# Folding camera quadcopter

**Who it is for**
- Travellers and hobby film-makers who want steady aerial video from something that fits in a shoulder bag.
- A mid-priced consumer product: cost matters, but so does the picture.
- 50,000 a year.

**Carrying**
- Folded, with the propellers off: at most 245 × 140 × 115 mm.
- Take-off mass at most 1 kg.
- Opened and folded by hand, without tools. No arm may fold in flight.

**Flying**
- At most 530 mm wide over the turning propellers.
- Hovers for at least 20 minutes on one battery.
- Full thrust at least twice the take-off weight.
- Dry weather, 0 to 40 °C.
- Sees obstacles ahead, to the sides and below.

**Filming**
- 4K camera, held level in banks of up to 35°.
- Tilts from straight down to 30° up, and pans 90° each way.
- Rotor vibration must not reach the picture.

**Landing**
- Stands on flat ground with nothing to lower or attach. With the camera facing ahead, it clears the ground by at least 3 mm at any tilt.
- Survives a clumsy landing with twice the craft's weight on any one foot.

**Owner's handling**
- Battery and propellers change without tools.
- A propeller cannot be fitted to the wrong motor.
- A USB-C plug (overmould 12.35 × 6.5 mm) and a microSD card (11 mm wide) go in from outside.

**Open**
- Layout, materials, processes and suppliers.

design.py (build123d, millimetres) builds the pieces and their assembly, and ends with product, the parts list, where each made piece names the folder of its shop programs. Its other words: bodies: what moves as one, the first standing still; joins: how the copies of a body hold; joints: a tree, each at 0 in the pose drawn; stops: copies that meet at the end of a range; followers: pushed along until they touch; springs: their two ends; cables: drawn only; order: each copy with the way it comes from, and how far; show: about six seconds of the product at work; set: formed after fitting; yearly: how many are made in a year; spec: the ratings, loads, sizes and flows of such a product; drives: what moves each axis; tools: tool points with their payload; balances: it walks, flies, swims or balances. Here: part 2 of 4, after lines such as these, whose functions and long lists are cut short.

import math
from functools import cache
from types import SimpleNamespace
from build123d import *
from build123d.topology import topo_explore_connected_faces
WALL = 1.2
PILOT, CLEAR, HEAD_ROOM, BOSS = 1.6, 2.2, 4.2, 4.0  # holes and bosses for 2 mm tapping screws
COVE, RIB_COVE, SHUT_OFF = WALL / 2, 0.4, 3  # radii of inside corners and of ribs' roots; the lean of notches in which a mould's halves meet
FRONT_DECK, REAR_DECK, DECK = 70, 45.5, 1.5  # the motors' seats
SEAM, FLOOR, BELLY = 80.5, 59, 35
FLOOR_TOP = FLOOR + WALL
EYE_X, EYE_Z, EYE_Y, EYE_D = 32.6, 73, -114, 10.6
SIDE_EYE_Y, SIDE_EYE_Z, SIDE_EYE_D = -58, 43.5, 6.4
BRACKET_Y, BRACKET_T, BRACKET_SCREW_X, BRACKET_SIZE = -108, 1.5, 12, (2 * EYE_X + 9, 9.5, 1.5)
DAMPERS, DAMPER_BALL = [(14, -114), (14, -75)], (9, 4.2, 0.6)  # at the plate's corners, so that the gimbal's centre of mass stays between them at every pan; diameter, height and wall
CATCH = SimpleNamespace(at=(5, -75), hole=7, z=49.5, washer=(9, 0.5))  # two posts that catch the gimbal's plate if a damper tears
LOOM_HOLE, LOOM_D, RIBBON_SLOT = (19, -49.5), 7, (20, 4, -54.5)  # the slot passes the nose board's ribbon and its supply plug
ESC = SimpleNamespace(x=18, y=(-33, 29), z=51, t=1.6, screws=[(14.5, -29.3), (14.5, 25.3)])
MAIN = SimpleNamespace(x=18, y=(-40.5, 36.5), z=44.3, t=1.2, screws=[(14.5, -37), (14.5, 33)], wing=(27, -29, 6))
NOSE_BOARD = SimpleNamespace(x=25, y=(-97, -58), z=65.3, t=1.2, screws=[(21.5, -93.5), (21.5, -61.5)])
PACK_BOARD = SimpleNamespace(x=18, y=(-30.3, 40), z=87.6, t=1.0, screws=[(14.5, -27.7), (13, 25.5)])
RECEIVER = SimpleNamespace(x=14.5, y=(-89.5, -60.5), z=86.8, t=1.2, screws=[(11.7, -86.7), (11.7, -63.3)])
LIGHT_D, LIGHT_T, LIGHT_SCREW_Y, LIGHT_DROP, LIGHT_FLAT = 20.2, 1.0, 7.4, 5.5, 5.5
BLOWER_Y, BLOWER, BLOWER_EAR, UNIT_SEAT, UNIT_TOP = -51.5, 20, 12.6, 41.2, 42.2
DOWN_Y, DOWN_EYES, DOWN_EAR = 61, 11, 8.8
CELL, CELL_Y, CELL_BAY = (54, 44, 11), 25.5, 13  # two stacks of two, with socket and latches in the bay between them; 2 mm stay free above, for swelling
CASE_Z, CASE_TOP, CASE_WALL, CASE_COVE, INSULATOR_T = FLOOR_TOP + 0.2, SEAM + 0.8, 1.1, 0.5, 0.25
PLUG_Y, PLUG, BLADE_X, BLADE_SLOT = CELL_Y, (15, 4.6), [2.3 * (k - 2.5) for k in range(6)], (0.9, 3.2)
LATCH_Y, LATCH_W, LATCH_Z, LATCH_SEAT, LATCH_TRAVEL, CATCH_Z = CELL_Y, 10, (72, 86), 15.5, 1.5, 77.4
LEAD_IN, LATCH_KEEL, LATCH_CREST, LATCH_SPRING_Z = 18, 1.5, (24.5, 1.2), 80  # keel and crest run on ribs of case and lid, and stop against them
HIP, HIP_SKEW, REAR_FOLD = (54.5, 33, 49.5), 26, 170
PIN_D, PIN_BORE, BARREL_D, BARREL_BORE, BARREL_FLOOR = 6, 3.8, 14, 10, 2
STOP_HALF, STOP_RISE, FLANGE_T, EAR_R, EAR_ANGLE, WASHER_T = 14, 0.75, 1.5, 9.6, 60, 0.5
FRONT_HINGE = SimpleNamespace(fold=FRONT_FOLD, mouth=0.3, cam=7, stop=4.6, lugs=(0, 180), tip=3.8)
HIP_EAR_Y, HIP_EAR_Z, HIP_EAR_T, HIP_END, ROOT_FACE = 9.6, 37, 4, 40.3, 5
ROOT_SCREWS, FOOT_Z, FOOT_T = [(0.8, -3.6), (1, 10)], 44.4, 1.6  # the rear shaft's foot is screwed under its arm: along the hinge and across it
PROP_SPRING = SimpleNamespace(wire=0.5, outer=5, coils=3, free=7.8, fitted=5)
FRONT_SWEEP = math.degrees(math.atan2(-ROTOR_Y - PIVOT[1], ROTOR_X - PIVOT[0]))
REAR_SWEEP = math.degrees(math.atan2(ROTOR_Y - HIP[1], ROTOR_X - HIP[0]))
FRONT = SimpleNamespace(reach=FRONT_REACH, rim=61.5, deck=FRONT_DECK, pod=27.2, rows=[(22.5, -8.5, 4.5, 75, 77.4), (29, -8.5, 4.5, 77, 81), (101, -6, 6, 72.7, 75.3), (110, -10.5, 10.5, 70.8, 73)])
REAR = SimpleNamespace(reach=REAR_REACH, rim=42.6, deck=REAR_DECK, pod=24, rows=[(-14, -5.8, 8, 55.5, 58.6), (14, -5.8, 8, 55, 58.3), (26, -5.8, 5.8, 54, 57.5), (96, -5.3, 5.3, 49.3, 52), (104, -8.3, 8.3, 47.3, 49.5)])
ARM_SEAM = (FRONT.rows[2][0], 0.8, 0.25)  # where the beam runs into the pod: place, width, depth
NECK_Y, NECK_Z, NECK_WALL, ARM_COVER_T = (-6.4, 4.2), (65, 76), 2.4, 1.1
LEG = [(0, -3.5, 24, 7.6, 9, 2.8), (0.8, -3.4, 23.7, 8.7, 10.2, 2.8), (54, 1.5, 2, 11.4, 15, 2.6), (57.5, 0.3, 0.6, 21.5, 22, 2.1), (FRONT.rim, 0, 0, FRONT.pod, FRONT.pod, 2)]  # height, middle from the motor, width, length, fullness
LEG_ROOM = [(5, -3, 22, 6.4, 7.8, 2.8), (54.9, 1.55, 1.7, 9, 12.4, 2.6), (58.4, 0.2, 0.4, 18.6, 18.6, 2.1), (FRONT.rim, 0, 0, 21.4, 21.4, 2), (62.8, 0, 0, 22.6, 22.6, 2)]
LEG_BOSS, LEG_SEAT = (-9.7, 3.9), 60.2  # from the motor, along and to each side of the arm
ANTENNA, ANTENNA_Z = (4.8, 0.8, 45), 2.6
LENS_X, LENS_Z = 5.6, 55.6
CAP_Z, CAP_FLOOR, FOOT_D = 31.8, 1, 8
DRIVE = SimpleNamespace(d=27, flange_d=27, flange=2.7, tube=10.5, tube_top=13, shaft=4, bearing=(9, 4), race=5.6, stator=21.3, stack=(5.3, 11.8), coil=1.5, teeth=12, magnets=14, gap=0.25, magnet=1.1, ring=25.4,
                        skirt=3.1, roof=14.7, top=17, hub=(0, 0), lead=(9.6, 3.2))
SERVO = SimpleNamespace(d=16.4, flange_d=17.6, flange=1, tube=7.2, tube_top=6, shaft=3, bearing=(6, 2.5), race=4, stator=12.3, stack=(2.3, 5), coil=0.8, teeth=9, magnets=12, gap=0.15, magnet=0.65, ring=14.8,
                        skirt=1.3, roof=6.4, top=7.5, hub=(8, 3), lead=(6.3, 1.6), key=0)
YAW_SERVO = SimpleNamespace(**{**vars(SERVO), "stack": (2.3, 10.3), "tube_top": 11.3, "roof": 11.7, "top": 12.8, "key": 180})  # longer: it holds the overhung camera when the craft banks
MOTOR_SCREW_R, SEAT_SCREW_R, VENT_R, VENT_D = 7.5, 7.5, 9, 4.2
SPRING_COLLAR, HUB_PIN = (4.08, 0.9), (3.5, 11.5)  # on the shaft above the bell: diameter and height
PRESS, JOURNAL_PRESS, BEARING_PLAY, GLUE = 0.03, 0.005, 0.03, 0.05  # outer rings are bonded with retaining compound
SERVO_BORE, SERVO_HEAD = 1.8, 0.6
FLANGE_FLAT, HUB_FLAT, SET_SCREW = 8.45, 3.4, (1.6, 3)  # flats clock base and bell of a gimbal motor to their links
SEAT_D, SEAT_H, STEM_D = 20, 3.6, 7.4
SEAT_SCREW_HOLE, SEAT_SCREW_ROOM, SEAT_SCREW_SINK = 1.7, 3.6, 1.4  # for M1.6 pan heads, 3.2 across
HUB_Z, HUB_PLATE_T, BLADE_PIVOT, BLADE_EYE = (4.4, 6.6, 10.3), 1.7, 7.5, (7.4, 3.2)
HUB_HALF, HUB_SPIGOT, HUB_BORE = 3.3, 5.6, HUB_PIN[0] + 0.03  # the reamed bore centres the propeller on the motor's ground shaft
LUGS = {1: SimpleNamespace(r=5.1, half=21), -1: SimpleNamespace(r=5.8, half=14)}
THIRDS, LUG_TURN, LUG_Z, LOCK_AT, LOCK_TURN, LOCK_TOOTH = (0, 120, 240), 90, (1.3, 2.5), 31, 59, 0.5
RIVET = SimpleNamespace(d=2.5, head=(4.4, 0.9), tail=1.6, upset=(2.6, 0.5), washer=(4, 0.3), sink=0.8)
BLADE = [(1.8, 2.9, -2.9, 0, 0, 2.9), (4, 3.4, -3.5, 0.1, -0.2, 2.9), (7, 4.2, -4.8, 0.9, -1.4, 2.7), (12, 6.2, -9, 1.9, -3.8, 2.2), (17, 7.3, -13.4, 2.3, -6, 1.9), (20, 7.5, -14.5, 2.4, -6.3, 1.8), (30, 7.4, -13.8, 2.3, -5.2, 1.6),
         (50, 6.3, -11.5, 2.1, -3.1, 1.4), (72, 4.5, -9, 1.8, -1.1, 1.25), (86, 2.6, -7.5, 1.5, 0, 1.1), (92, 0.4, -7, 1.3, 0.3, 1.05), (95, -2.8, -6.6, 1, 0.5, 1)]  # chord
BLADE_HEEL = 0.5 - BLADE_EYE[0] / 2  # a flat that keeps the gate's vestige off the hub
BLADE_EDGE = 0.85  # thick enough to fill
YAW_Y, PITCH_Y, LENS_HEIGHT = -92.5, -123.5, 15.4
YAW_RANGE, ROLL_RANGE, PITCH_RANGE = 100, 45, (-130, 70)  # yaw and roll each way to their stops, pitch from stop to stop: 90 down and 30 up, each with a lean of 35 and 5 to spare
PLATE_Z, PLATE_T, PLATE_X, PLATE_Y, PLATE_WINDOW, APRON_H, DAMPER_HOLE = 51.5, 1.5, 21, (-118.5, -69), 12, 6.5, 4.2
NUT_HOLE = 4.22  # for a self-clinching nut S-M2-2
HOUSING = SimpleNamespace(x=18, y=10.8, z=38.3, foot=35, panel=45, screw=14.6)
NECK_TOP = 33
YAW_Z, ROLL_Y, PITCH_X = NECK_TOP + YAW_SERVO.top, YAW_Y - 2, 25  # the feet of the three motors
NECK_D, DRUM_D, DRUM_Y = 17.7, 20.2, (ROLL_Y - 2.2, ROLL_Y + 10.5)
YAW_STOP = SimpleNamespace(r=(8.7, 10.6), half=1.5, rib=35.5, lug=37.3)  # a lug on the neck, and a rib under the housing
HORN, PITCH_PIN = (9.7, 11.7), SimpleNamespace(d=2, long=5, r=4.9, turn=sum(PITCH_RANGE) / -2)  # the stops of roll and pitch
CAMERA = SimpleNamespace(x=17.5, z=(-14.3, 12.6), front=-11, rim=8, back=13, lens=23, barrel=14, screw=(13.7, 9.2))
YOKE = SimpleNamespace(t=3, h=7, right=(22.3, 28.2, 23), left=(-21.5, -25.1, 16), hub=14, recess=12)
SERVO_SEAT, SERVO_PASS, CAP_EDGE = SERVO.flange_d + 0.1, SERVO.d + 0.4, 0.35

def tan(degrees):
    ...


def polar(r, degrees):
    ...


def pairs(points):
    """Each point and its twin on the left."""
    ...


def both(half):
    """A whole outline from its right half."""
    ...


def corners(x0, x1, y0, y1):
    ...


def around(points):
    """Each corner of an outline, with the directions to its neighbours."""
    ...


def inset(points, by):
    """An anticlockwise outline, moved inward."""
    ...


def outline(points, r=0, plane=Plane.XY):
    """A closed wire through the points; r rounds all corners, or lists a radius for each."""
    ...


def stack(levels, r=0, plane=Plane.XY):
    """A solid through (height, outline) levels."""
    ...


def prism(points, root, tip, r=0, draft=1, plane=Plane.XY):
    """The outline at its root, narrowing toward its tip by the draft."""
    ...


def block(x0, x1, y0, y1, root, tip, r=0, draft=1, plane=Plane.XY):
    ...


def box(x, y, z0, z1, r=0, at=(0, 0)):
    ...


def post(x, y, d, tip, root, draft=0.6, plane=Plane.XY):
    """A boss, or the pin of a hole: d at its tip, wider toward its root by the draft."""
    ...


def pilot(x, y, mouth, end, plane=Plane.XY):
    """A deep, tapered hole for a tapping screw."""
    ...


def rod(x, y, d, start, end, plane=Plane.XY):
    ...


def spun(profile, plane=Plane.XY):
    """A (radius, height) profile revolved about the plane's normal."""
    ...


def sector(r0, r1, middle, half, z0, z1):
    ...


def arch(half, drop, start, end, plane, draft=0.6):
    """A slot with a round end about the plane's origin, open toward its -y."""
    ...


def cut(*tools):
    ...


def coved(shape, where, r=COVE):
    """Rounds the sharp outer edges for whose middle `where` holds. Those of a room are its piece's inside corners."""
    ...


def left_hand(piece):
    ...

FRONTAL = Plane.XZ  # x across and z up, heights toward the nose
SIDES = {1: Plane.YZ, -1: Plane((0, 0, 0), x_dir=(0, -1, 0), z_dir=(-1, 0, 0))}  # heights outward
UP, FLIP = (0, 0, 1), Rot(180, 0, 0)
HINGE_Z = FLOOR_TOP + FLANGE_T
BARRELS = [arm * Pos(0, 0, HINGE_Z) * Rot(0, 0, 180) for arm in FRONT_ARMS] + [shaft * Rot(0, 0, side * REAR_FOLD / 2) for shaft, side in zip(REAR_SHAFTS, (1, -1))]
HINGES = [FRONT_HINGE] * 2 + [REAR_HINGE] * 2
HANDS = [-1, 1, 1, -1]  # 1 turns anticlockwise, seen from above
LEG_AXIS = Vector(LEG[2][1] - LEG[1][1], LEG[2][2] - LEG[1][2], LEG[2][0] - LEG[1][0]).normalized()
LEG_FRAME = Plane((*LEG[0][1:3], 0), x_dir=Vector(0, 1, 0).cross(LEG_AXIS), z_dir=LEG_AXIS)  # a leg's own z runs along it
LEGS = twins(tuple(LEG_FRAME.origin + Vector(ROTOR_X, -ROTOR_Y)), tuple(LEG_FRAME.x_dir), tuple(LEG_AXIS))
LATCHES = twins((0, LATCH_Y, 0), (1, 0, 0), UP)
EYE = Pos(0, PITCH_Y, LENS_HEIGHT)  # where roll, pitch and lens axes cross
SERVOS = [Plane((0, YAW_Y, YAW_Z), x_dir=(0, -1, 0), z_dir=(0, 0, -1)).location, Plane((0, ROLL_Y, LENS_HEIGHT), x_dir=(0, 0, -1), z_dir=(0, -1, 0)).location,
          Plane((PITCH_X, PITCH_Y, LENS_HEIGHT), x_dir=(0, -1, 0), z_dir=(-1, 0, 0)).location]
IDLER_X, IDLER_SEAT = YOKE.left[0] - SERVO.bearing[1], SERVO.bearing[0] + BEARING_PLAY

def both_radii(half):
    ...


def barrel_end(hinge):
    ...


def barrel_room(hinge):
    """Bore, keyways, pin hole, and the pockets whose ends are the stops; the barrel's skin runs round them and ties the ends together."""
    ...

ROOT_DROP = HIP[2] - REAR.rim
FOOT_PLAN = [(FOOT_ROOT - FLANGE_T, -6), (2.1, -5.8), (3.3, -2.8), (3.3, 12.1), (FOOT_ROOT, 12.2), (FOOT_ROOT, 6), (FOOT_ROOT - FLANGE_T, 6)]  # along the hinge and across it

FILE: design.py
# ---------------------------------------------------------------- arms, along their own x from the hinge
def beam(arm, depth=0):
    """The arm's tapered, chamfered beam; at depth 1 the channel in it."""
    wall, sections = 1.3 * depth, []
    for k, (x, front, rear, crease, top) in enumerate(arm.rows):
        lean, low = (crease - arm.rim) * tan(1.5), arm.rim - depth
        points = [(front + wall - depth * tan(1.5), low), (rear - wall + depth * tan(1.5), low), (rear - wall - lean, crease - wall / 2), (rear - 3.4 - wall / 2, top - wall), (front + 3.4 + wall / 2, top - wall), (front + wall + lean, crease - wall / 2)]
        sections.append(outline(points, [0, 0] + [1.6 - depth] * 4, Plane.YZ.offset(x)))
    return Solid.make_loft(sections, ruled=True)


def pod(arm, depth=0):
    return post(arm.reach, 0, arm.pod - 2.6 * depth, arm.rim - depth, arm.deck - DECK * depth, -0.8)


def motor_room(arm, depth=0):
    """What stays free above the deck, round the motor."""
    return post(arm.reach, 0, DRIVE.d + 0.8 + 2.6 * depth, arm.deck - DECK * depth, arm.deck + 14, 1.5 if depth == 0 else 3)


def lead_slot(arm):
    return block(arm.reach - 16.5, arm.reach - DRIVE.lead[0] + 1.8, -1.7, 1.7, arm.deck - DECK - 0.1, arm.deck, draft=0)


def motor_seat(arm):
    """In the deck: the motor's screws, shaft end and leads, and the light board's two posts."""
    for y in (LIGHT_SCREW_Y, -LIGHT_SCREW_Y):
        add(post(arm.reach, y, BOSS, arm.deck - LIGHT_DROP, arm.deck - 0.5))
        cut(rod(arm.reach, y, PILOT, arm.deck - LIGHT_DROP, arm.deck))
    with BuildSketch(Plane.XY.offset(arm.deck)) as holes, Locations((arm.reach, 0)):
        Circle(4.2)
        with PolarLocations(MOTOR_SCREW_R, 4, 45):
            Circle(CLEAR / 2)
    extrude(holes.sketch, amount=-DECK, mode=Mode.SUBTRACT)
    cut(lead_slot(arm))


def front_limit(depth=0):
    return block(FRONT.rows[0][0] + 0.05 + 1.3 * depth, 140, -20, 20, FRONT.rim - 2, 90)


def neck(depth=0):
    wall = NECK_WALL * depth
    return block(0 if depth == 0 else BARREL_D / 2 + 0.2, FRONT.rows[0][0] + 1 + 2 * depth, NECK_Y[0] + wall, NECK_Y[1] - wall, NECK_Z[0] - depth, NECK_Z[1] - wall)


def neck_ways():
    """Open from below: the channel through the arm's root wall, and the loom's window beside the barrel."""
    root = FRONT.rows[0][0]
    return [block(root - 1, root + 3, NECK_Y[0] + NECK_WALL, NECK_Y[1] - NECK_WALL, FRONT.rim - 1, NECK_Z[0] + 0.5),
            arch(2.3, 6, 0, NECK_Y[1] + 2, Plane((10.6, 0, 67.9), x_dir=(-1, 0, 0), z_dir=(0, 1, 0)), SHUT_OFF)]


def arm_seam():
    x, wide, deep = ARM_SEAM
    return block(x - wide / 2, x + wide / 2, -10, 10, FRONT.rim + 15, FRONT.rim, draft=0.6) - beam(FRONT, deep / 1.3)


def front_barrel(tool):
    return tool.rotate(Axis.Z, 180).translate((0, 0, HINGE_Z))


LEG_BOSSES = [(FRONT.reach + LEG_BOSS[0], side * LEG_BOSS[1]) for side in (1, -1)]
LEG_SCREWS = [tuple(Vector(x - FRONT.reach, y).rotate(Axis.Z, FRONT_SWEEP))[:2] for x, y in LEG_BOSSES]


@cache
def make_right_front_arm():
    channel = coved(beam(FRONT, 1) & front_limit(1), lambda p: p.Z > FRONT.rim and p.X < FRONT.rows[1][0], RIB_COVE) - motor_room(FRONT, 1)
    rooms = [channel, coved(pod(FRONT, 1), lambda p: p.Z > FRONT.deck - DECK - 0.1), coved(neck(1), lambda p: p.Z > NECK_Z[1] - NECK_WALL - 0.5 and p.X > BARREL_D / 2 + 1)]
    with BuildPart() as arm:
        add((beam(FRONT) & front_limit()) - motor_room(FRONT))
        add([pod(FRONT), neck(), front_barrel(post(0, 0, BARREL_D, barrel_end(FRONT_HINGE), FRONT_HINGE.mouth))])
        cut(*rooms, *neck_ways(), arm_seam())
        cut(*[front_barrel(tool) for tool in barrel_room(FRONT_HINGE)])
        add([post(x, y, BOSS, FRONT.rim, FRONT.deck - 0.5) for x, y in LEG_BOSSES])
        cut(*[rod(x, y, PILOT, FRONT.rim, FRONT.deck - 1.2) for x, y in LEG_BOSSES])
        motor_seat(FRONT)
    return arm.part


def make_left_front_arm():
    return left_hand(make_right_front_arm())


ROOT = Plane((0, 0, 0), x_dir=polar(1, -HIP_SKEW - REAR_SWEEP), z_dir=UP)  # x along the rear hinge's axis
ROOT_AXIS = Plane((0, 0, HIP[2]), x_dir=ROOT.y_dir, z_dir=ROOT.x_dir)


def rear_limit(depth=0):
    """The rear arm ends square to its hinge."""
    return block(-ROOT_FACE - 0.15 + 4.7 * depth, 140, -8.7 + 1.3 * depth, 140, REAR.rim - 2, 65, 1.5, 0.7, ROOT)


def tongue_slots():
    """The slots in which the hinge shaft's tongue stands, and the way from its bore into the arm."""
    face, drop = -ROOT_FACE + FLANGE_T, ROOT_DROP + 1
    back = arch(6.35, drop + 0.2, face - 0.2, face + FLANGE_T + 0.3, ROOT_AXIS).translate((0, 0, 0.2)) & block(face - 0.17, face + FLANGE_T + 0.17, -9, 9, REAR.rim - 1, 58, draft=0.55, plane=ROOT)
    foot = prism(inset(FOOT_PLAN, -0.15), FOOT_Z + FOOT_T + 0.05, REAR.rim - 1, draft=-0.6, plane=ROOT)
    return [back, arch(5.35, drop, -ROOT_FACE - 2, face + 0.5, ROOT_AXIS, SHUT_OFF), arch(3.2, drop, face + 0.5, 1, ROOT_AXIS), foot]


ROOT_BOSSES = [tuple(ROOT.from_local_coords(screw))[:2] for screw in ROOT_SCREWS]


@cache
def make_right_rear_arm():
    with BuildPart() as arm:
        add((beam(REAR) & rear_limit()) - motor_room(REAR))
        add(pod(REAR))
        cut((beam(REAR, 1) & rear_limit(1)) - motor_room(REAR, 1), pod(REAR, 1), *tongue_slots())
        add([post(x, y, BOSS, FOOT_Z + FOOT_T, 60) & beam(REAR, 0.5) for x, y in ROOT_BOSSES])
        x, y = ROOT_BOSSES[0]
        add(block(x - 2.6, x + 1.2, y - 4, y, FOOT_Z + FOOT_T + 0.1, 60, draft=-0.6) & beam(REAR, 0.5) & rear_limit(0.9))  # a web from the forward boss to the wall
        cut(*[pilot(x, y, FOOT_Z + FOOT_T, FOOT_Z + 9.5) for x, y in ROOT_BOSSES])
        motor_seat(REAR)
    return arm.part


def make_left_rear_arm():
    return left_hand(make_right_rear_arm())


def arm_cover(arm, limit, lip):
    """The strip that closes an arm from below, with a tongue that locates it in the channel."""
    edge = [(x, front) for x, front, *_ in arm.rows] + [(x, rear) for x, _, rear, *_ in arm.rows[::-1]]
    edge = [(b.X, b.Y) for b, u, v in around(edge) if u.cross(v).length > 1e-6]
    (x0, f0, r0, *_), (x1, f1, r1, *_) = lip
    with BuildPart() as cover:
        add(prism(edge, arm.rim, arm.rim - ARM_COVER_T, draft=15))
        add(limit, mode=Mode.INTERSECT)
        cut(rod(arm.reach, 0, arm.pod + 0.2, arm.rim - 2, arm.rim))
        tongue = [(x0, f0 + 1.45), (x1 - 8, f1 + 1.45), (x1 - 8, r1 - 1.45), (x0, r0 - 1.45)]  # it stops short of the motor's leads
        add(prism(tongue, arm.rim, arm.rim + 0.8, draft=8))
        cut(prism(inset(tongue, 1), arm.rim, arm.rim + 0.8, draft=-3))
    return cover.part


@cache
def make_right_front_cover():
    return arm_cover(FRONT, front_limit(), FRONT.rows[1:3])


def make_left_front_cover():
    return left_hand(make_right_front_cover())


@cache
def make_right_rear_cover():
    return arm_cover(REAR, rear_limit(), REAR.rows[2:4])


def make_left_rear_cover():
    return left_hand(make_right_rear_cover())


def oval(z, x, y, wide, long, n):
    """A level section of a leg; n = 2 is an ellipse, more is fuller."""
    power = lambda v: math.copysign(abs(v) ** (2 / n), v)
    points = [(x + wide / 2 * power(c), y + long / 2 * power(s), z) for c, s in (polar(1, 190 + 20 * k) for k in range(18))]
    return Wire([Edge.make_spline(points, periodic=True, parameters=list(range(19)))])


def leg_body(rows):
    return Solid.make_loft([oval(*row) for row in rows], ruled=True)


def lens_notch():
    return block(LENS_X, 20, -20, 20, LENS_Z, FRONT.rim + 3, draft=-1)


def raked(x, y, d, start, end):
    """A cone, d across at its start, that clears both the upright and the leg's rake."""
    shift = LEG_AXIS * ((end - start) / LEG_AXIS.Z / 2)
    spread = math.hypot(shift.X, shift.Y) + abs(end - start) * tan(3)
    return Solid.make_loft([Wire.make_circle(d / 2, Plane((x, y, start))), Wire.make_circle(d / 2 + spread, Plane((x + shift.X, y + shift.Y, end)))], ruled=True)


def leg_screw_ways():
    return [raked(x, y, d, LEG_SEAT, end) for x, y in LEG_SCREWS for d, end in ((CLEAR, FRONT.rim + 0.5), (HEAD_ROOM, 53.5))]


@cache
def make_right_leg():
    own = LEG_FRAME.to_local_coords
    seats = [raked(x, y, 5.8, FRONT.rim, 53) for x, y in LEG_SCREWS]
    spigot = spun([(0, FRONT.rim), (12.2, FRONT.rim), (11.65, FRONT.rim + 1.1), (0, FRONT.rim + 1.1)]) & block(-3.5, 20, -20, 20, FRONT.rim, FRONT.rim + 2, draft=20)
    with BuildPart() as leg:
        add([own(leg_body(LEG)), own(spigot)])
        cut(own(leg_body(LEG_ROOM) - seats), own(lens_notch()), *[own(tool) for tool in leg_screw_ways()])
        cut(box(ANTENNA[0] + 2 * GLUE, ANTENNA[1] + 2 * GLUE, ANTENNA_Z, 7))
    return leg.part


def make_left_leg():
    return left_hand(make_right_leg())


def lens_body(depth=0):
    rows = [(z + 0.8 * depth, x, y, wide - 1.6 * depth, long - 1.6 * depth, n) for z, x, y, wide, long, n in LEG[2:]]
    return leg_body(rows) & block(LENS_X + 0.05 + 1.1 * depth, 20, -20, 20, LENS_Z + 0.05 + 1.1 * depth, FRONT.rim + 3, draft=-1)


@cache
def make_right_light_lens():
    with BuildPart() as lens:
        add(lens_body())
        cut(lens_body(1))
    return lens.part


def make_left_light_lens():
    return left_hand(make_right_light_lens())


CAP_SEAT = REAR.deck - LIGHT_DROP - LIGHT_T


def cap_body(depth=0):
    r, wall = REAR.pod / 2, WALL * depth
    side = Face(outline([(0, CAP_Z + wall), (r - 0.9 - wall, CAP_Z + wall), (r - wall, REAR.rim + depth), (0, REAR.rim + depth)], [0, 2.6 - wall, 0, 0], Plane.XZ))
    return Solid.revolve(side, 360, Axis.Z)


def make_pod_cap():
    towers = [post(0, y, 6.2, CAP_SEAT, CAP_Z) for y in (LIGHT_SCREW_Y, -LIGHT_SCREW_Y)]
    with BuildPart() as cap:
        add(cap_body())
        cut(cap_body(1) - towers - [rod(0, 0, FOOT_D + 2.6, CAP_Z, CAP_Z + 3.1)])
        cut(rod(0, 0, FOOT_D + 0.2, CAP_Z, CAP_Z + 2))  # seat of the rubber foot
        for y in (LIGHT_SCREW_Y, -LIGHT_SCREW_Y):
            cut(post(0, y, 4, CAP_SEAT - CAP_FLOOR, CAP_Z), rod(0, y, CLEAR, CAP_Z, CAP_SEAT))
    return cap.part


# ---------------------------------------------------------------- motors: one design in three sizes
def base_profile(m):
    """Flange, the tube that carries the stator, and two bearing seats with a shoulder between them."""
    seat, wide, edge = (m.bearing[0] + BEARING_PLAY) / 2, m.bearing[1], 0.15
    tube, waist = (m.tube - GLUE) / 2, seat - 0.5
    return [(seat + edge, 0), (m.flange_d / 2 - 0.2, 0), (m.flange_d / 2, 0.2), (m.flange_d / 2, m.flange), (tube + 0.6, m.flange), (tube + 0.6, m.stack[0]), (tube, m.stack[0]),
            (tube, m.tube_top - edge), (tube - edge, m.tube_top), (seat + edge, m.tube_top), (seat, m.tube_top - edge), (seat, m.tube_top - wide), (waist, m.tube_top - wide), (waist, wide), (seat, wide), (seat, edge)]


def bell_profile(m):
    """Skirt, roof, and the boss that bears on the upper bearing's inner ring."""
    r, inner, bore, (hub, high) = m.d / 2, m.ring / 2 + GLUE / 2, m.shaft / 2, m.hub
    crown = [(r, m.top - 0.15), (r - 0.15, m.top), (hub / 2, m.top), (hub / 2, m.top + high - 0.3), (hub / 2 - 0.3, m.top + high), (bore, m.top + high)] if hub else [(r, m.top - 1.6), (r - 1.6, m.top), (bore, m.top)]
    return [(inner + 0.15, m.skirt), (r, m.skirt), *crown, (bore, m.tube_top), (m.race / 2, m.tube_top), (m.race / 2 + 0.3, m.roof), (inner, m.roof), (inner, m.skirt + 0.15)]


def make_motor_base():
    with BuildPart() as base:
        with BuildSketch(Plane.XZ):
            Polygon(*base_profile(DRIVE), align=None)
        revolve(axis=Axis.Z)
        with PolarLocations(MOTOR_SCREW_R, 4, 45):
            Cylinder(1, 2 * DRIVE.flange, mode=Mode.SUBTRACT)  # M2
        with Locations((-DRIVE.lead[0], 0)):
            Cylinder(DRIVE.lead[1] / 2, 2 * DRIVE.flange, mode=Mode.SUBTRACT)
    return base.part


VENT_ANGLES = [third + turn for third in THIRDS for turn in (38, 82)]
SEAT_SCREWS = [polar(SEAT_SCREW_R, third) for third in THIRDS]


def make_motor_bell():
    with BuildPart() as bell:
        with BuildSketch(Plane.XZ):
            Polygon(*bell_profile(DRIVE), align=None)
        revolve(axis=Axis.Z)
        cut(*[post(*polar(VENT_R, a), VENT_D, DRIVE.roof, DRIVE.top, 3) for a in VENT_ANGLES])
        cut(*[rod(x, y, 1.6, DRIVE.roof, DRIVE.top) for x, y in SEAT_SCREWS])  # M1.6
    return bell.part


def motor_shaft_profile():
    """Groove for a DIN 6799 3.2 clip; bearing journal k5; press seat for the bell; a collar that the spring's closed end coil grips; the propeller's pin."""
    r, seat, collar, pin = (DRIVE.shaft + JOURNAL_PRESS) / 2, (DRIVE.shaft + PRESS) / 2, SPRING_COLLAR[0] / 2, HUB_PIN[0] / 2
    step, top = DRIVE.top + SPRING_COLLAR[1], DRIVE.top + HUB_PIN[1]
    return [(0, -1.7), (r - 0.3, -1.7), (r, -1.4), (r, -0.8), (1.6, -0.8), (1.6, 0), (r, 0), (r, DRIVE.tube_top), (seat, DRIVE.tube_top + 0.2), (seat, DRIVE.top),
            (collar, DRIVE.top + 0.1), (collar, step), (pin, step + 0.6), (pin, top - 0.5), (pin - 0.3, top), (0, top)]


def make_motor_shaft():
    with BuildPart() as shaft:
        with BuildSketch(Plane.XZ):
            Polygon(*motor_shaft_profile(), align=None)
        revolve(axis=Axis.Z)
    return shaft.part


def flange_flat(m, play=0):
    """What a gimbal motor's flange lacks at its flat; with play, the key that its seat has there."""
    return block(FLANGE_FLAT + play, 11, -5, 5, -0.5, m.flange + 0.5, draft=0)


def hub_flat(m, play=0):
    return block(HUB_FLAT + play, 5, -4, 4, m.top, m.top + m.hub[1] + 3, draft=0).rotate(Axis.Z, m.key)


def servo_base(m):
    with BuildPart() as base:
        with BuildSketch(Plane.XZ):
            Polygon(*base_profile(m), align=None)
        revolve(axis=Axis.Z)
        with Locations((-m.lead[0], 0)):
            Cylinder(m.lead[1] / 2, 2 * m.flange, mode=Mode.SUBTRACT)
        cut(flange_flat(m))
    return base.part


def servo_bell(m):
    with BuildPart() as bell:
        add(spun(bell_profile(m)))
        cut(hub_flat(m))
    return bell.part


def servo_shaft_profile(m):
    """A hollow pin: head, a journal that slides through the bearings, and a tip that is bonded in the bell under light preload."""
    r, bore, top = (m.shaft - 0.01) / 2, SERVO_BORE / 2, m.top + m.hub[1] - 0.6
    return [(bore, -SERVO_HEAD), (m.race / 2, -SERVO_HEAD), (m.race / 2, 0), (r, 0), (r, m.tube_top), (r - 0.01, m.tube_top + 0.2), (r - 0.01, top - 0.3), (r - 0.3, top), (bore, top)]


def turned(profile):
    with BuildPart() as piece:
        with BuildSketch(Plane.XZ):
            Polygon(*profile, align=None)
        revolve(axis=Axis.Z)
    return piece.part


def make_gimbal_motor_base():
    return servo_base(SERVO)


def make_gimbal_motor_bell():
    return servo_bell(SERVO)


def make_gimbal_shaft():
    return turned(servo_shaft_profile(SERVO))


def make_yaw_motor_base():
    return servo_base(YAW_SERVO)


def make_yaw_motor_bell():
    return servo_bell(YAW_SERVO)


def make_yaw_shaft():
    return turned(servo_shaft_profile(YAW_SERVO))


def stator(m):
    """Bought: a laminated stack with a coil on each tooth."""
    yoke, tip, (low, high) = m.tube / 2 + 0.05 * m.stator, m.stator / 2, m.stack
    shoe, pitch = 0.035 * m.stator, math.pi / m.teeth
    with BuildPart() as wound:
        with BuildSketch(Plane.XY.offset(low)):
            Circle(tip)
            Circle(tip - shoe, mode=Mode.SUBTRACT)
            with PolarLocations(tip, m.teeth, 180 / m.teeth):
                Rectangle(3 * shoe, 1.6 * shoe, mode=Mode.SUBTRACT)
            Circle(yoke)
            with PolarLocations((yoke + tip - shoe) / 2, m.teeth):
                Rectangle(tip - yoke, 0.8 * pitch * yoke)
            Circle(m.tube / 2, mode=Mode.SUBTRACT)
        extrude(amount=high - low)
        with PolarLocations(0, m.teeth):
            add(stack([(r, corners(-0.85 * pitch * r, 0.85 * pitch * r, low - m.coil, high + m.coil)) for r in (yoke + 0.15, tip - shoe - 0.35)], plane=Plane.YZ))
    return wound.part


def magnet_ring(m):
    """Bought: arc magnets bonded in a steel flux ring."""
    inner, (low, high) = m.stator / 2 + m.gap, m.stack
    with BuildPart() as rotor:
        with BuildSketch(Plane.XY.offset(low - 0.4)):
            Circle(inner + m.magnet)
            with PolarLocations(inner, m.magnets):
                Rectangle(4 * m.magnet, 0.07 * inner, mode=Mode.SUBTRACT)
            with BuildSketch(mode=Mode.PRIVATE) as flux:
                Circle(m.ring / 2)
                Circle(inner + m.magnet, mode=Mode.SUBTRACT)
            add(flux.sketch)
            Circle(inner, mode=Mode.SUBTRACT)
        extrude(amount=high - low + 0.8)
    return rotor.part


# ---------------------------------------------------------------- propellers, anticlockwise
def propeller_seat(lug, marked):
    """A lug goes down its entry, is turned under the tooth, and is lifted into its pocket by the spring; the drive holds it against the pocket's far wall."""
    bore, track = STEM_D / 2 + 0.2, lug.r + 0.2
    with BuildPart() as seat:
        add(spun([(bore, 0), (SEAT_D / 2, 0), (SEAT_D / 2, 0.9), (SEAT_D / 2 - 0.2, 1.4), (SEAT_D / 2 - 0.25, SEAT_H - 0.3), (SEAT_D / 2 - 0.55, SEAT_H), (bore + 0.3, SEAT_H), (bore, SEAT_H - 0.3)]))
        for third in THIRDS:
            lock, entry = LOCK_AT + third, LOCK_AT + LOCK_TURN + third
            cut(sector(3, track, entry, lug.half + 2, 0, SEAT_H))
            cut(sector(3, track, (lock + entry) / 2, LOCK_TURN / 2, 0, LUG_Z[1] - LOCK_TOOTH))
            cut(sector(3, track, lock, lug.half + 1, 0, LUG_Z[1]))
            if marked:
                cut(post(*polar(SEAT_SCREW_R, third + 60), 1.6, SEAT_H - 0.4, SEAT_H, 10))
        for x, y in SEAT_SCREWS:
            cut(rod(x, y, SEAT_SCREW_HOLE, 0, SEAT_H), rod(x, y, SEAT_SCREW_ROOM, SEAT_H - SEAT_SCREW_SINK, SEAT_H))
    return seat.part


def make_anticlockwise_seat():
    return propeller_seat(LUGS[1], marked=False)


def make_clockwise_seat():
    return left_hand(propeller_seat(LUGS[-1], marked=True))


HUB_PIVOTS = (BLADE_PIVOT, -BLADE_PIVOT)


def hub_casting(lug, marked):
    low, shelf, top = HUB_Z
    crown = top + HUB_PLATE_T
    with BuildPart() as hub:
        add(spun([(0, LUG_Z[0]), (STEM_D / 2, LUG_Z[0]), (STEM_D / 2, low), (STEM_D / 2 - 0.1, top), (HUB_SPIGOT / 2, top), (HUB_SPIGOT / 2, crown - 0.3), (HUB_SPIGOT / 2 - 0.3, crown), (0, crown)]))
        add([sector(3, lug.r, LUG_TURN + third, lug.half, *LUG_Z) for third in THIRDS])
        with BuildSketch(Plane.XY.offset(low)):
            SlotCenterToCenter(2 * BLADE_PIVOT + 0.6, 2 * HUB_HALF)
        extrude(amount=shelf - low)
        spring, seat, bore = PROP_SPRING.outer / 2 + 0.1, PROP_SPRING.fitted, HUB_BORE / 2 - 0.1
        cut(spun([(0, LUG_Z[0]), (spring + 0.05, LUG_Z[0]), (spring, seat), (bore + 0.35, seat), (bore, seat + 0.35), (bore - 0.07, crown), (0, crown)]))
        for x in HUB_PIVOTS:
            cut(rod(x, 0, RIVET.d + 0.05, low, shelf), rod(x, 0, RIVET.washer[0] + 0.1, low, low + RIVET.sink))
        if marked:  # a recess round the shaft's end
            cut(post(0, 0, 4.2, crown - 0.4, crown, 10))
    return hub.part


def propeller_hub(lug, marked):
    with BuildPart() as hub:
        add(hub_casting(lug, marked))
        cut(rod(0, 0, HUB_BORE, 0, HUB_Z[2] + HUB_PLATE_T))
    return hub.part


def make_propeller_hub():
    return propeller_hub(LUGS[1], marked=False)


def make_marked_propeller_hub():
    return propeller_hub(LUGS[-1], marked=True)


def make_hub_plate():
    with BuildPart() as plate:
        add(prism(both([(3, -4.8), (10.9, -2.9), (10.9, 2.9), (3, 4.8)]), 0, HUB_PLATE_T, both_radii([8, 2.4, 2.4, 8]), 8))
        cut(rod(0, 0, HUB_SPIGOT + 0.1, 0, HUB_PLATE_T), *[rod(x, 0, RIVET.d - PRESS, 0, HUB_PLATE_T) for x in HUB_PIVOTS])
    return plate.part


RIVET_SHOULDER = HUB_Z[2] + HUB_PLATE_T - HUB_Z[0] - RIVET.sink


def rivet_profile(tail):
    """From the tail's end: the shoulder spans hub, blade and plate, so that setting the tail on its washer loads no nylon."""
    (head, high), r = RIVET.head, RIVET.d / 2
    return [*tail, (RIVET.tail / 2, -RIVET_SHOULDER), (r, -RIVET_SHOULDER), (r, 0), (head / 2, 0), (head / 2, high / 3), (head / 4, high), (0, high)]


def make_blade_rivet():
    (upset, high), under = RIVET.upset, -RIVET_SHOULDER - RIVET.washer[1]
    return turned(rivet_profile([(0, under - high), (upset / 2, under - high), (upset / 2, under), (RIVET.tail / 2, under)]))


CHORD = (0, 0.08, 0.3, 0.65, 1)
FULLNESS = (0, 0.68, 1, 0.7, 0)


def camber(row):
    """The middle line of a blade's section, from the leading edge."""
    _, lead, trail, lead_z, trail_z, _ = row
    bow = 0.04 * max(lead - trail - 7, 0)
    return [(lead + (trail - lead) * s, lead_z + (trail_z - lead_z) * s + 4 * bow * s * (1 - s)) for s in CHORD]


def aerofoil(row):
    faces = [[Vector(row[0], y, z + side * (BLADE_EDGE + (row[5] - BLADE_EDGE) * full) / 2) for (y, z), full in zip(camber(row), FULLNESS)] for side in (1, -1)]
    back, face = (Edge.make_spline(points, parameters=[0, 0.18, 0.42, 0.72, 1]) for points in (faces[0], faces[1][::-1]))
    return Wire([back, Edge.make_line(faces[0][-1], faces[1][-1]), face, Edge.make_line(faces[1][0], faces[0][0])])


@cache
def make_anticlockwise_blade():
    d, t = BLADE_EYE
    with BuildPart() as blade:
        add(Solid.make_loft([aerofoil(row) for row in BLADE], ruled=True))
        add(spun([(0, -t / 2), (d / 2 - 0.3, -t / 2), (d / 2, -t / 2 + 0.3), (d / 2, t / 2 - 0.3), (d / 2 - 0.3, t / 2), (0, t / 2)]))
        cut(rod(0, 0, RIVET.d + 0.1, -t, t), block(-d, BLADE_HEEL, -d, d, -t / 2, t, draft=-1))
    return blade.part


def make_clockwise_blade():
    return left_hand(make_anticlockwise_blade())


# ---------------------------------------------------------------- gimbal
HOUSING_SCREWS = pairs([(HOUSING.screw, YAW_Y)])
ON_YAW_AXIS = Pos(0, YAW_Y, 0)


def make_gimbal_plate():
    with BuildPart() as plate:
        with BuildSketch():
            add(Face(outline(corners(-PLATE_X, PLATE_X, *PLATE_Y), [0, 0, 4, 4])))
            with Locations(*pairs(DAMPERS)):
                Circle(DAMPER_HOLE / 2, mode=Mode.SUBTRACT)
            with Locations(*HOUSING_SCREWS):
                Circle(NUT_HOLE / 2, mode=Mode.SUBTRACT)
            with Locations((0, YAW_Y)):
                Circle(PLATE_WINDOW / 2, mode=Mode.SUBTRACT)
            with Locations(*pairs([CATCH.at])):
                Circle(CATCH.hole / 2, mode=Mode.SUBTRACT)
        extrude(amount=PLATE_T)
        with BuildSketch(Plane.YZ), Locations((PLATE_Y[0], 2 * PLATE_T)):  # the bend
            Circle(2 * PLATE_T)
            Circle(PLATE_T, mode=Mode.SUBTRACT)
            Rectangle(2 * PLATE_T, 2 * PLATE_T, align=Align.MAX, mode=Mode.INTERSECT)
        extrude(amount=PLATE_X, both=True)
        with BuildSketch(FRONTAL.offset(PLATE_T - PLATE_Y[0])):  # the apron
            add(Face(outline(corners(-PLATE_X, PLATE_X, 2 * PLATE_T, APRON_H), [0, 0, 1, 1])))
        extrude(amount=PLATE_T)
    return plate.part


DAMPER_TOP, DAMPER_BORE = FLOOR - PLATE_Z, 2.8  # from the plate's underside


def damper_ball(wall=0):
    (d, high, _), middle = DAMPER_BALL, (PLATE_T + DAMPER_TOP) / 2
    r = high / 2 - wall
    return Solid.revolve(Face(Wire([*Wire.make_polygon([(d / 2 - high / 2, 0, middle + r), (0, 0, middle + r), (0, 0, middle - r), (d / 2 - high / 2, 0, middle - r)], close=False).edges(),
                                    Edge.make_three_point_arc((d / 2 - high / 2, 0, middle - r), (d / 2 - wall, 0, middle), (d / 2 - high / 2, 0, middle + r))])), 360, Axis.Z)

def make_damper():
    """A hollow ball of 40 Shore A, 0.6 N/mm: on four the gimbal bounces at 26 Hz, and takes 6 % of the rotors' 108 Hz."""
    top, neck = DAMPER_TOP, DAMPER_HOLE / 2
    with BuildPart() as damper:
        with BuildSketch(Plane.XZ):
            Polygon((0, -1.2), (2.4, -1.2), (3, -0.5), (3, 0), (neck, 0), (neck, PLATE_T), (3, PLATE_T), (3, top), (neck, top), (neck, top + WALL), (3, top + WALL), (3, top + WALL + 0.5), (2.4, top + WALL + 1.2), (0, top + WALL + 1.2), align=None)
        revolve(axis=Axis.Z)
        add(damper_ball())
        cut(damper_ball(DAMPER_BALL[2]), rod(0, 0, DAMPER_BORE, -2, top + 3))
    return damper.part


def housing_body(depth=0):
    wall = 1.3 * depth
    return block(-HOUSING.x + wall, HOUSING.x - wall, YAW_Y - HOUSING.y - 0.6 + wall + 0.5 * depth, YAW_Y + HOUSING.y + 0.6 - wall, PLATE_Z + depth, HOUSING.z + WALL * depth, 4.5 - wall, 1.5)


def yaw_lug():
    """About the yaw axis, on the neck's front."""
    (inner, outer), half = YAW_STOP.r, YAW_STOP.half
    return block(-half, half, -outer, -inner, NECK_TOP, YAW_STOP.lug) + block(-half, half, -outer, 1 - inner, NECK_TOP - 2.5, NECK_TOP, draft=0)


def yaw_rib():
    """Its ends lie flat against the lug at both ends of the pan."""
    flank = YAW_STOP.half - (YAW_STOP.rib - NECK_TOP) * tan(1)
    ends = [box(2 * flank, 10, YAW_STOP.rib - 1, HOUSING.z + 1, at=(0, -10)).rotate(Axis.Z, side * YAW_RANGE) for side in (1, -1)]
    return ON_YAW_AXIS * (sector(*YAW_STOP.r, 90, 180 - YAW_RANGE, YAW_STOP.rib, HOUSING.z) - ends)


def make_yaw_housing():
    posts, front = [post(x, y, 5.6, PLATE_Z, HOUSING.z, 2) for x, y in HOUSING_SCREWS], YAW_Y - HOUSING.y - 0.6
    posts += [block(-HOUSING.screw, HOUSING.screw, YAW_Y - 2.2, YAW_Y + 2.2, YAW_Z - 0.5, HOUSING.z, draft=-1.5), block(-7, 7, front, YAW_Y + HOUSING.y, YAW_Z - 0.5, HOUSING.z, draft=-1.5)]
    with BuildPart() as housing:
        add(housing_body())
        cut(housing_body(1) - posts - [post(0, YAW_Y, 21.5, YAW_Z, HOUSING.z, 1.5)])
        cut(*[block(side * 1.6, side * 11, front - 3, front + 0.55, HOUSING.panel, HOUSING.z - 1, draft=-1.5) for side in (1, -1)])  # two sunk panels with a rib between them
        add([post(x, y, 5, HOUSING.foot, HOUSING.z, 3) for x, y in HOUSING_SCREWS] + [yaw_rib()])
        cut(rod(0, YAW_Y, SERVO_SEAT, YAW_Z - SERVO.flange, YAW_Z) - SERVOS[0] * flange_flat(SERVO, GLUE), post(0, YAW_Y, SERVO_PASS, HOUSING.z, YAW_Z - SERVO.flange))
        cut(*[rod(x, y, CLEAR, HOUSING.foot, PLATE_Z) for x, y in HOUSING_SCREWS])
    return housing.part


ROLL_PLANE = Plane((0, 0, LENS_HEIGHT), x_dir=(1, 0, 0), z_dir=(0, 1, 0))  # heights are y
SOCKET_D = SERVO.hub[0] + 0.1


def drum_room():
    front, rear = DRUM_Y
    room = spun([(0, front - 1), (SERVO_PASS / 2, front - 1), (SERVO_PASS / 2, ROLL_Y - SERVO.flange), (SERVO_SEAT / 2, ROLL_Y - SERVO.flange), (SERVO_SEAT / 2, ROLL_Y), (SERVO_SEAT / 2 + 0.15, rear), (0, rear)], ROLL_PLANE)
    return room - SERVOS[1] * flange_flat(SERVO, GLUE)


def roll_horn():
    """A wedge over the yoke's bar, which lies against a flank at each end of the roll."""
    apex = YOKE.h / 2 / math.cos(math.radians(ROLL_RANGE))
    flank = [((z - apex) / tan(ROLL_RANGE), LENS_HEIGHT + z) for z in HORN]
    face = SERVO.top - ROLL_Y
    return stack([(2.5 - YAW_Y, inset(both(flank), -0.08)), (face + 0.5, both(flank)), (face + 2.5, inset(both(flank), 0.03))], plane=FRONTAL)


YAW_SET = Plane((0, YAW_Y + HUB_FLAT, NECK_TOP - SERVO.hub[1] / 2), z_dir=(0, 1, 0))  # where its set screw bears on the yaw bell's hub


def yaw_arm_casting():
    front, rear = DRUM_Y
    with BuildPart() as arm:
        add(spun([(0, front), (DRUM_D / 2 - 0.1, front), (DRUM_D / 2 + 0.1, YAW_Y), (DRUM_D / 2, rear), (0, rear)], ROLL_PLANE))
        add(spun([(0, NECK_TOP - 8.2), (NECK_D / 2, NECK_TOP - 7.4), (NECK_D / 2, NECK_TOP - 0.4), (NECK_D / 2 - 0.4, NECK_TOP), (0, NECK_TOP)], Plane((0, YAW_Y, 0))))
        add([rod(0, YAW_Y, 10.4, LENS_HEIGHT + 7, NECK_TOP - 7), ON_YAW_AXIS * yaw_lug(), roll_horn()])
        cut(drum_room(), *neck_cores())
    return arm.part


def make_yaw_arm():
    with BuildPart() as arm:
        add(yaw_arm_casting())
        cut(rod(0, 0, SET_SCREW[0], 0, 6, YAW_SET))  # M1.6
    return arm.part


def neck_cores():
    """The socket for the yaw bell's hub, the cable's way, and a pocket that keeps the wall even."""
    pocket = spun([(5.4, NECK_TOP), (5.6, NECK_TOP - 3), (7.2, NECK_TOP - 3), (7.4, NECK_TOP)]) - block(-2, 2, 0, 9, NECK_TOP + 0.5, NECK_TOP - 4, draft=-3)
    return [rod(0, YAW_Y, SOCKET_D, NECK_TOP - SERVO.hub[1], NECK_TOP), post(0, YAW_Y, 4, LENS_HEIGHT + 8, NECK_TOP, 2), ON_YAW_AXIS * pocket]


YOKE_BACK = ROLL_Y - SERVO.top - PITCH_Y  # from the pitch axis
PITCH_MOTOR = EYE.inverse() * SERVOS[2]
ROLL_SET = Plane((0, YOKE_BACK - 1.4, -HUB_FLAT), z_dir=(0, 0, -1))
PITCH_PIN_AT = (IDLER_X, *polar(PITCH_PIN.r, PITCH_PIN.turn))


def yoke_cups(side):
    """Right: the pitch motor's seat. Left: the recess of the idler cap."""
    if side == -1:
        return rod(0, 0, YOKE.recess, -IDLER_X, -YOKE.left[1], SIDES[-1])
    inner, outer, _ = YOKE.right
    room = spun([(0, inner - 0.5), (SERVO_PASS / 2, inner - 0.5), (SERVO_PASS / 2, PITCH_X - SERVO.flange), (SERVO_SEAT / 2, PITCH_X - SERVO.flange), (SERVO_SEAT / 2, PITCH_X), (9.8, PITCH_X), (9.9, outer), (0, outer)], Plane.YZ)
    start, along = map(Vector, YOKE_HOLE)
    flat = Plane(start + along * YOKE_SPOT.depth, x_dir=UP, z_dir=along)
    groove = block(-YOKE_SPOT.wide / 2, YOKE_SPOT.wide / 2, SERVO_SEAT / 2, YOKE_SPOT.reach, outer, PITCH_X, draft=2, plane=Plane((0, 0, 0), x_dir=(0, 0, -1), z_dir=(1, 0, 0)))
    ramp, _ = groove.split(flat, Keep.BOTH)
    return room + groove - ramp - PITCH_MOTOR * (flange_flat(SERVO, GLUE) & box(30, 30, 0, 2))


YOKE_HOLE = ((27, 8.6, 0), (-0.6, 0.8, 0))  # the cable's way into the pitch motor's cup
YOKE_SPOT = SimpleNamespace(depth=1.6, wide=2.8, reach=10.7)  # a groove in the cup's wall ends in a flat, square to that hole, on which the drill starts


def yoke_socket():
    return rod(0, 0, SOCKET_D, -YOKE_BACK - 1, -YOKE_BACK + YOKE.t + 1, FRONTAL)


def boss(d, outer, inner, plane):
    """A round boss whose inner face is a shallow cone."""
    return spun([(0, outer), (d / 2, outer), (d / 2, inner + math.copysign(0.3, outer - inner)), (d / 2 - 3, inner), (0, inner)], plane)


def yoke_casting():  # about the crossing of roll and pitch axes
    (r0, r1, right), (l0, l1, left), back = YOKE.right, YOKE.left, YOKE_BACK
    plan = [(r1 - 2.5, 0), (r1, 0), (r1, back), (l1, back), (l1, 0), (l1 + 2.8, 0), (l1 + 2.8, back - YOKE.t), (r1 - 2.5, back - YOKE.t)]
    with BuildPart() as yoke:
        add(stack([(-YOKE.h / 2, inset(plan, 0.15)), (0, plan), (YOKE.h / 2, inset(plan, 0.15))], [0, 0, 5, 5, 0, 0, 2.5, 2.5]))
        add([boss(right, r1, r0, Plane.YZ), boss(left, l1, l0, Plane.YZ), boss(YOKE.hub, -back, -back + YOKE.t, FRONTAL)])
        cut(yoke_cups(1), yoke_cups(-1), yoke_socket())
    return yoke.part


def make_yoke():
    with BuildPart() as yoke:
        add(yoke_casting())
        cut(rod(0, 0, IDLER_SEAT, *YOKE.left[:2], Plane.YZ), Solid.make_cylinder(0.8, 6, Plane(YOKE_HOLE[0], z_dir=YOKE_HOLE[1])))
        cut(rod(*PITCH_PIN_AT[1:], PITCH_PIN.d - 0.02, IDLER_X, YOKE.left[0] + 1, Plane.YZ), rod(0, 0, SET_SCREW[0], 0, 4, ROLL_SET))  # M1.6
    return yoke.part


def end_cap(d, high, spigot, deep):
    """A round cover with a short spigot."""
    r = spigot / 2 - GLUE
    with BuildPart() as cap:
        with BuildSketch(Plane.XZ):
            Polygon((0, high), (d / 2 - 0.5, high), (d / 2, high - 0.5), (d / 2, CAP_EDGE), (d / 2 - CAP_EDGE, 0), (r, 0), (r, -deep + 0.2), (r - 0.2, -deep), (r - 1, -deep), (r - 1.05, high - 1.1), (0, high - 1.1), align=None)
        revolve(axis=Axis.Z)
    return cap.part


def make_pitch_cap():
    return end_cap(YOKE.right[2], 1.2, 19.8, 0.9)


def make_idler_cap():
    return end_cap(YOKE.left[2], 2.2, YOKE.recess, 0.9)


def make_roll_cap():
    return end_cap(DRUM_D, 1.3, SERVO_SEAT + 0.3, 1.2)


def camera_section(by):
    return inset(corners(-CAMERA.x, CAMERA.x, *CAMERA.z), by)


CAMERA_ROUNDS = [1.5, 1.5, 8, 1.5]
CAMERA_SCREWS = [(-CAMERA.screw[0], CAMERA.screw[1]), (CAMERA.screw[0], -CAMERA.screw[1])]


def camera_room(depth=1):
    return stack([(-CAMERA.rim - depth, camera_section(0.2 + 1.1 * depth)), (-CAMERA.front - 1.5 * depth, camera_section(0.3 + 1.5 * depth))], [1, 1, 8 - 1.2 * depth, 1], FRONTAL)


def camera_socket(end=19):
    return rod(0, 0, SOCKET_D, 14, end, Plane.YZ) - block(14, end, -5, -HUB_FLAT - GLUE, -4, 4, draft=0)


def pitch_notch():
    """Over half the idler's boss is cut back round a stub; the yoke's pin meets the two faces that are left."""
    end = -IDLER_X - PITCH_PIN.long - 0.4
    stub = arch(PITCH_PIN.r - 1.5, 3, end, 23, Plane((0, 0, 0), x_dir=(0, 0, 1), z_dir=(-1, 0, 0)))
    face = polar(PITCH_PIN.r, (PITCH_RANGE[1] - PITCH_RANGE[0]) / 2)[0] - PITCH_PIN.d / 2  # the pin travels more than half a turn
    return block(-end, -23, face, 9, -9, 9, draft=0) - stub


def camera_casting():  # about the crossing of roll and pitch axes
    front, rim = -CAMERA.front, -CAMERA.rim
    pads = [block(side * (CAMERA.x - 2.9), side * (CAMERA.x + 2), -5.5, 5.5, front, -6, 0.8, 1.5, FRONTAL) for side in (1, -1)]
    pads += [block(x - math.copysign(1.7, x), x + math.copysign(5, x), min(z - math.copysign(1.7, z), 1.6 * z), max(z - math.copysign(1.7, z), 1.6 * z), rim, front, 1.7, -1.5, FRONTAL) for x, z in CAMERA_SCREWS]
    with BuildPart() as housing:
        add(stack([(rim, camera_section(0.2)), (0, camera_section(0)), (front - 0.7, camera_section(0.27)), (front, camera_section(0.9))], CAMERA_ROUNDS, FRONTAL))
        add(spun([(0, 17), (7.5, 17), (7.5, 20.2), (7, 20.7), (0, 21.1)], SIDES[-1]))  # the idler's boss
        cut(camera_room() - pads, rod(0, 0, CAMERA.barrel + 0.1, front - 2, front, FRONTAL), camera_socket(), pitch_notch())
    return housing.part


def make_camera_housing():
    rim = -CAMERA.rim
    with BuildPart() as housing:
        add(camera_casting())
        cut(rod(0, 0, SERVO.shaft, 12, 22, SIDES[-1]))
        cut(*[rod(x, z, 1.6, rim, rim + 4, FRONTAL) + rod(x, z, 1.25, rim, rim + 5.5, FRONTAL) for x, z in CAMERA_SCREWS])  # M1.6
    return housing.part


def make_camera_back():
    rim = -CAMERA.rim
    with BuildPart() as back:
        add(stack([(rim, camera_section(0.2)), (rim - 1.2, camera_section(0.5))], CAMERA_ROUNDS, FRONTAL))
        add(block(-11.6, 11.6, -10.5, 10.5, rim - 1.2, -CAMERA.back, 3.5, 25, FRONTAL))
        cut(block(-10.8, 10.8, -9.7, 9.7, rim, -CAMERA.back + 1.2, 2.6, 25, FRONTAL))
        cut(*[rod(x, z, 1.8, rim, rim - 1.2, FRONTAL) for x, z in CAMERA_SCREWS])
    return back.part


# ---------------------------------------------------------------- bare boards
def board_outline(board):
    (front, rear), x = board.y, board.x
    if board is MAIN:
        reach, y0, y1 = MAIN.wing
        return [(-x, front), (x, front), (x, y0), (reach, y0), (reach, y1), (x, y1), (x, rear), (-x, rear)]
    return corners(-x, x, front, rear)


BOARD_ROUND = 1.5


def bare_board(board):
    with BuildPart() as plate:
        with BuildSketch() as shape:
            add(Face(outline(board_outline(board), BOARD_ROUND)))
            with Locations(*pairs(board.screws)):
                Circle(CLEAR / 2, mode=Mode.SUBTRACT)
        extrude(shape.sketch, amount=board.t, dir=UP)
    return plate.part


def make_speed_controller():
    with BuildPart() as plate:
        add(bare_board(ESC))
        with BuildSketch(), Locations(*[(x, PLUG_Y) for x in BLADE_X]):
            SlotOverall(*BLADE_SLOT[::-1], rotation=90)
        extrude(amount=ESC.t, mode=Mode.SUBTRACT)
    return plate.part


def make_main_board():
    return bare_board(MAIN)


def make_nose_board():
    return bare_board(NOSE_BOARD)


def make_battery_board():
    return bare_board(PACK_BOARD)


def make_light_board():
    with BuildPart() as plate:
        with BuildSketch():
            Circle(LIGHT_D / 2)
            with Locations((-LIGHT_FLAT - 5, 0)):
                Rectangle(10, LIGHT_D, mode=Mode.SUBTRACT)
            with GridLocations(1, 2 * LIGHT_SCREW_Y, 1, 2):
                Circle(CLEAR / 2, mode=Mode.SUBTRACT)
        extrude(amount=LIGHT_T)
    return plate.part


# ---------------------------------------------------------------- bought parts
def unit(*solids, less=()):
    with BuildPart() as part:
        add(list(solids))
        cut(*less)
    return part.part


def tube(bore, outside, z0, z1):
    return unit(spun(corners(bore / 2, outside / 2, z0, z1)))


def pan_screw(d, length, head, high, point):
    """Cross-recessed pan head; point: the length and the diameter of its tapered tip."""
    profile = [(0, -length), (point[1] / 2, -length), (d / 2, point[0] - length), (d / 2, 0), (head / 2, 0), (head / 2, 0.52 * high), (0.32 * head, high), (0, high)]
    return unit(spun(profile), less=[box(0.5 * head, 0.12 * head, 0.45 * high, high), box(0.12 * head, 0.5 * head, 0.45 * high, high)])


@cache
def tapping_screw(length):
    return pan_screw(2, length, 3.8, 1.66, (1.6, 0.4))


@cache
def machine_screw(d, length):  # ISO 7045
    return pan_screw(d, length, 2 * d, 0.8 * d, (0.12 * d, 0.75 * d))


def set_screw():  # ISO 4026
    d, length = SET_SCREW
    return unit(spun([(0, -length), (0.6, -length), (d / 2, 0.2 - length), (d / 2, 0), (0, 0)]), less=[prism([polar(0.4, 60 * k) for k in range(6)], -1.17, 0, draft=0)])


def dowel(d, length):  # ISO 2338
    return unit(spun([(0, 0), (d / 2 - 0.2, 0), (d / 2, 0.2), (d / 2, length - 0.2), (d / 2 - 0.2, length), (0, length)]))


def e_clip(groove, outside, t):  # DIN 6799, open toward +x
    return unit(spun(corners(groove / 2, outside / 2, 0, t)), less=[box(outside, 0.82 * groove, 0, t, at=(outside / 2, 0))])


def inner_ring(m):
    return tube(m.shaft, m.race, 0, m.bearing[1])


def outer_ring(m):
    """With its balls and shields."""
    outside, wide = m.bearing
    lip, shield = outside / 2 - 0.09 * outside, m.race / 2 + 0.05
    return unit(spun([(lip, 0), (outside / 2, 0), (outside / 2, wide), (lip, wide), (lip, wide - 0.3), (shield, wide - 0.3), (shield, 0.3), (lip, 0.3)]))


def camera_lens():
    """From the housing's front face: a barrel with a stepped hood."""
    r, barrel = CAMERA.lens / 2, CAMERA.barrel / 2
    return unit(spun([(0, -14), (barrel, -14), (barrel, 0), (r, 0), (r, 1.1), (r - 0.4, 1.5), (r - 1.5, 1.5), (r - 1.9, 0.9), (8.2, 0.9), (7.8, 0.4), (6.3, 0.4), (5.5, -0.8), (0, -0.8)]))


def lens_glass():
    return unit(spun([(0, -0.8), (5.4, -0.8), (5.4, -0.5), (4, 0), (2, 0.35), (0, 0.45)]))


def image_sensor():
    """Behind the lens: holder, board and inertial chip."""
    return unit(box(16, 16, -15.5, -14, 1), box(22, 16, -16.5, -15.5, 1), box(4, 4, -17.5, -16.5, at=(-4, 0)), box(3, 9, -17.7, -16.5, at=(6, 0)))


def vision_camera():
    deep = BRACKET_Y - EYE_Y
    return unit(box(8.5, 8.5, 0, 2.5, 0.5), spun([(0, 2.5), (EYE_D / 2, 2.5), (EYE_D / 2, deep), (3.4, deep), (3, deep - 0.4), (1.6, deep), (0, deep + 0.15)]))


def side_sensor():
    r = SIDE_EYE_D / 2 - GLUE
    return unit(box(8, 7, 28.6, 30.9, 0.5), spun([(0, 30.9), (r, 30.9), (r, 34.6), (r - 0.5, 35.6), (r - 1.6, 36.3), (0, 36.6)]))


def eared(body, reach):
    """A unit on the shell's floor, with two screw ears."""
    ears = box(2 * reach + 4.6, 4.6, UNIT_SEAT, UNIT_TOP, 2.2)
    return [body, ears], [rod(x, 0, CLEAR, UNIT_SEAT, UNIT_TOP) for x in (reach, -reach)]


def blower():
    floor, top = BELLY + WALL, UNIT_TOP
    solids, holes = eared(box(BLOWER, BLOWER, floor, top, 2), BLOWER_EAR)
    vanes = [Rot(0, 0, 360 / 11 * k) * box(5, 0.5, floor, top - 1.2, at=(5, 1)) for k in range(11)]
    room = rod(0, 0, 17, floor + 0.8, top - 0.8) + rod(0, 0, 13, floor + 0.8, top) + box(15, 11, floor + 0.8, top - 0.8, at=(0, 5.5))
    return unit(*solids, less=[*holes, room - [rod(0, 0, 7, floor, top - 0.4), *vanes]])


def downward_sensors():
    floor = BELLY + WALL
    solids, holes = eared(box(12, 2 * DOWN_EYES + 8, floor, UNIT_TOP, 1.5), DOWN_EAR)
    return unit(*solids, box(9, 6, BELLY + 0.2, floor, 2), *[rod(0, y, 6, BELLY + 0.2, floor) for y in (DOWN_EYES, -DOWN_EYES)], less=holes)


def receiver():
    middle = (0, sum(RECEIVER.y) / 2)
    return unit(bare_board(RECEIVER), box(18, 18, RECEIVER.t, RECEIVER.t + 4, 1.5, middle), box(14, 12, -2.2, 0, at=middle))


def plug_blades(z0, z1):
    return [box(0.6, 3.2, z0, z1, at=(x, 0)) for x in BLADE_X]


def battery_plug():
    return unit(box(*PLUG, ESC.z + ESC.t, FLOOR_TOP), *plug_blades(FLOOR_TOP, FLOOR_TOP + 5.5))


def battery_socket():
    floor = CASE_Z + CASE_WALL
    return unit(box(PLUG[0] + 1, PLUG[1] + 1, CASE_Z, CASE_Z + 7.5), box(PLUG[0] + 5, PLUG[1] + 3, floor, floor + 1.2), less=plug_blades(CASE_Z, CASE_Z + 6))


def antenna():
    """A printed strip that stands in a slot in the leg's tip."""
    return unit(box(*ANTENNA[:2], 0, ANTENNA[2]))


def grommet():
    """It grips the loom where that passes the floor."""
    hole = LOOM_D / 2
    return unit(spun([(2.3, -0.8), (hole + 0.4, -0.8), (hole + 0.9, 0), (hole, 0), (hole, WALL), (hole + 0.9, WALL), (hole + 0.4, WALL + 0.8), (2.3, WALL + 0.8)]))


def clinch_nut():
    """Its knurled collar cuts into the sheet, which flows into a groove in the shank."""
    shank = NUT_HOLE / 2 + 0.02
    return unit(spun([(1, -1.38), (shank, -1.38), (shank, 0), (3.17, 0), (3.17, 1.5), (1, 1.5)]))


def rubber_foot():
    return unit(spun([(0, 0), (0, -3), (0.42 * FOOT_D, -3), (FOOT_D / 2, 0)]))


# ---------------------------------------------------------------- assembly
def copies(piece, places):
    return [place * piece for place in places]


def upward(spots, z):
    """Screws that go in from below."""
    return [Pos(x, y, z) * FLIP for x, y in spots]


def downward(spots, z):
    return [Pos(x, y, z) for x, y in spots]


def along(places, z):
    return [place * Pos(0, 0, z) for place in places]


def bearing_seats(places, m):
    return [place * Pos(0, 0, z) for place in places for z in (0, m.tube_top - m.bearing[1])]


def hinge_stack(height):
    return [barrel * Pos(0, 0, height(hinge)) for barrel, hinge in zip(BARRELS, HINGES)]


def of_hand(places, hand, each=1):
    return [place for k, place in enumerate(places) if HANDS[k // each] == hand]


TO_NOSE, TO_TAIL = Rot(90, 0, 0), Rot(-90, 0, 0)
LENS_PLACE = EYE * Pos(0, CAMERA.front, 0) * TO_NOSE
SIDE_PLACES = [Plane((0, SIDE_EYE_Y, SIDE_EYE_Z), x_dir=(0, 1, 0), z_dir=(side, 0, 0)).location for side in (1, -1)]
LATCH_SEATS = [latch * Pos(LATCH_SEAT, 0, LATCH_SPRING_Z) * Rot(0, 90, 0) for latch in LATCHES]
ANTENNAS = [leg * Pos(0, 0, ANTENNA_Z) for leg in LEGS]
CELLS = [Pos(0, CELL_Y + end * (CELL_BAY + CELL[1]) / 2, CASE_Z + CASE_WALL + k * CELL[2]) for end in (-1, 1) for k in range(2)]
CELL_TOP, BAY_Y = CASE_Z + CASE_WALL + 2 * CELL[2], (CELL_Y - CELL_BAY / 2, CELL_Y + CELL_BAY / 2)
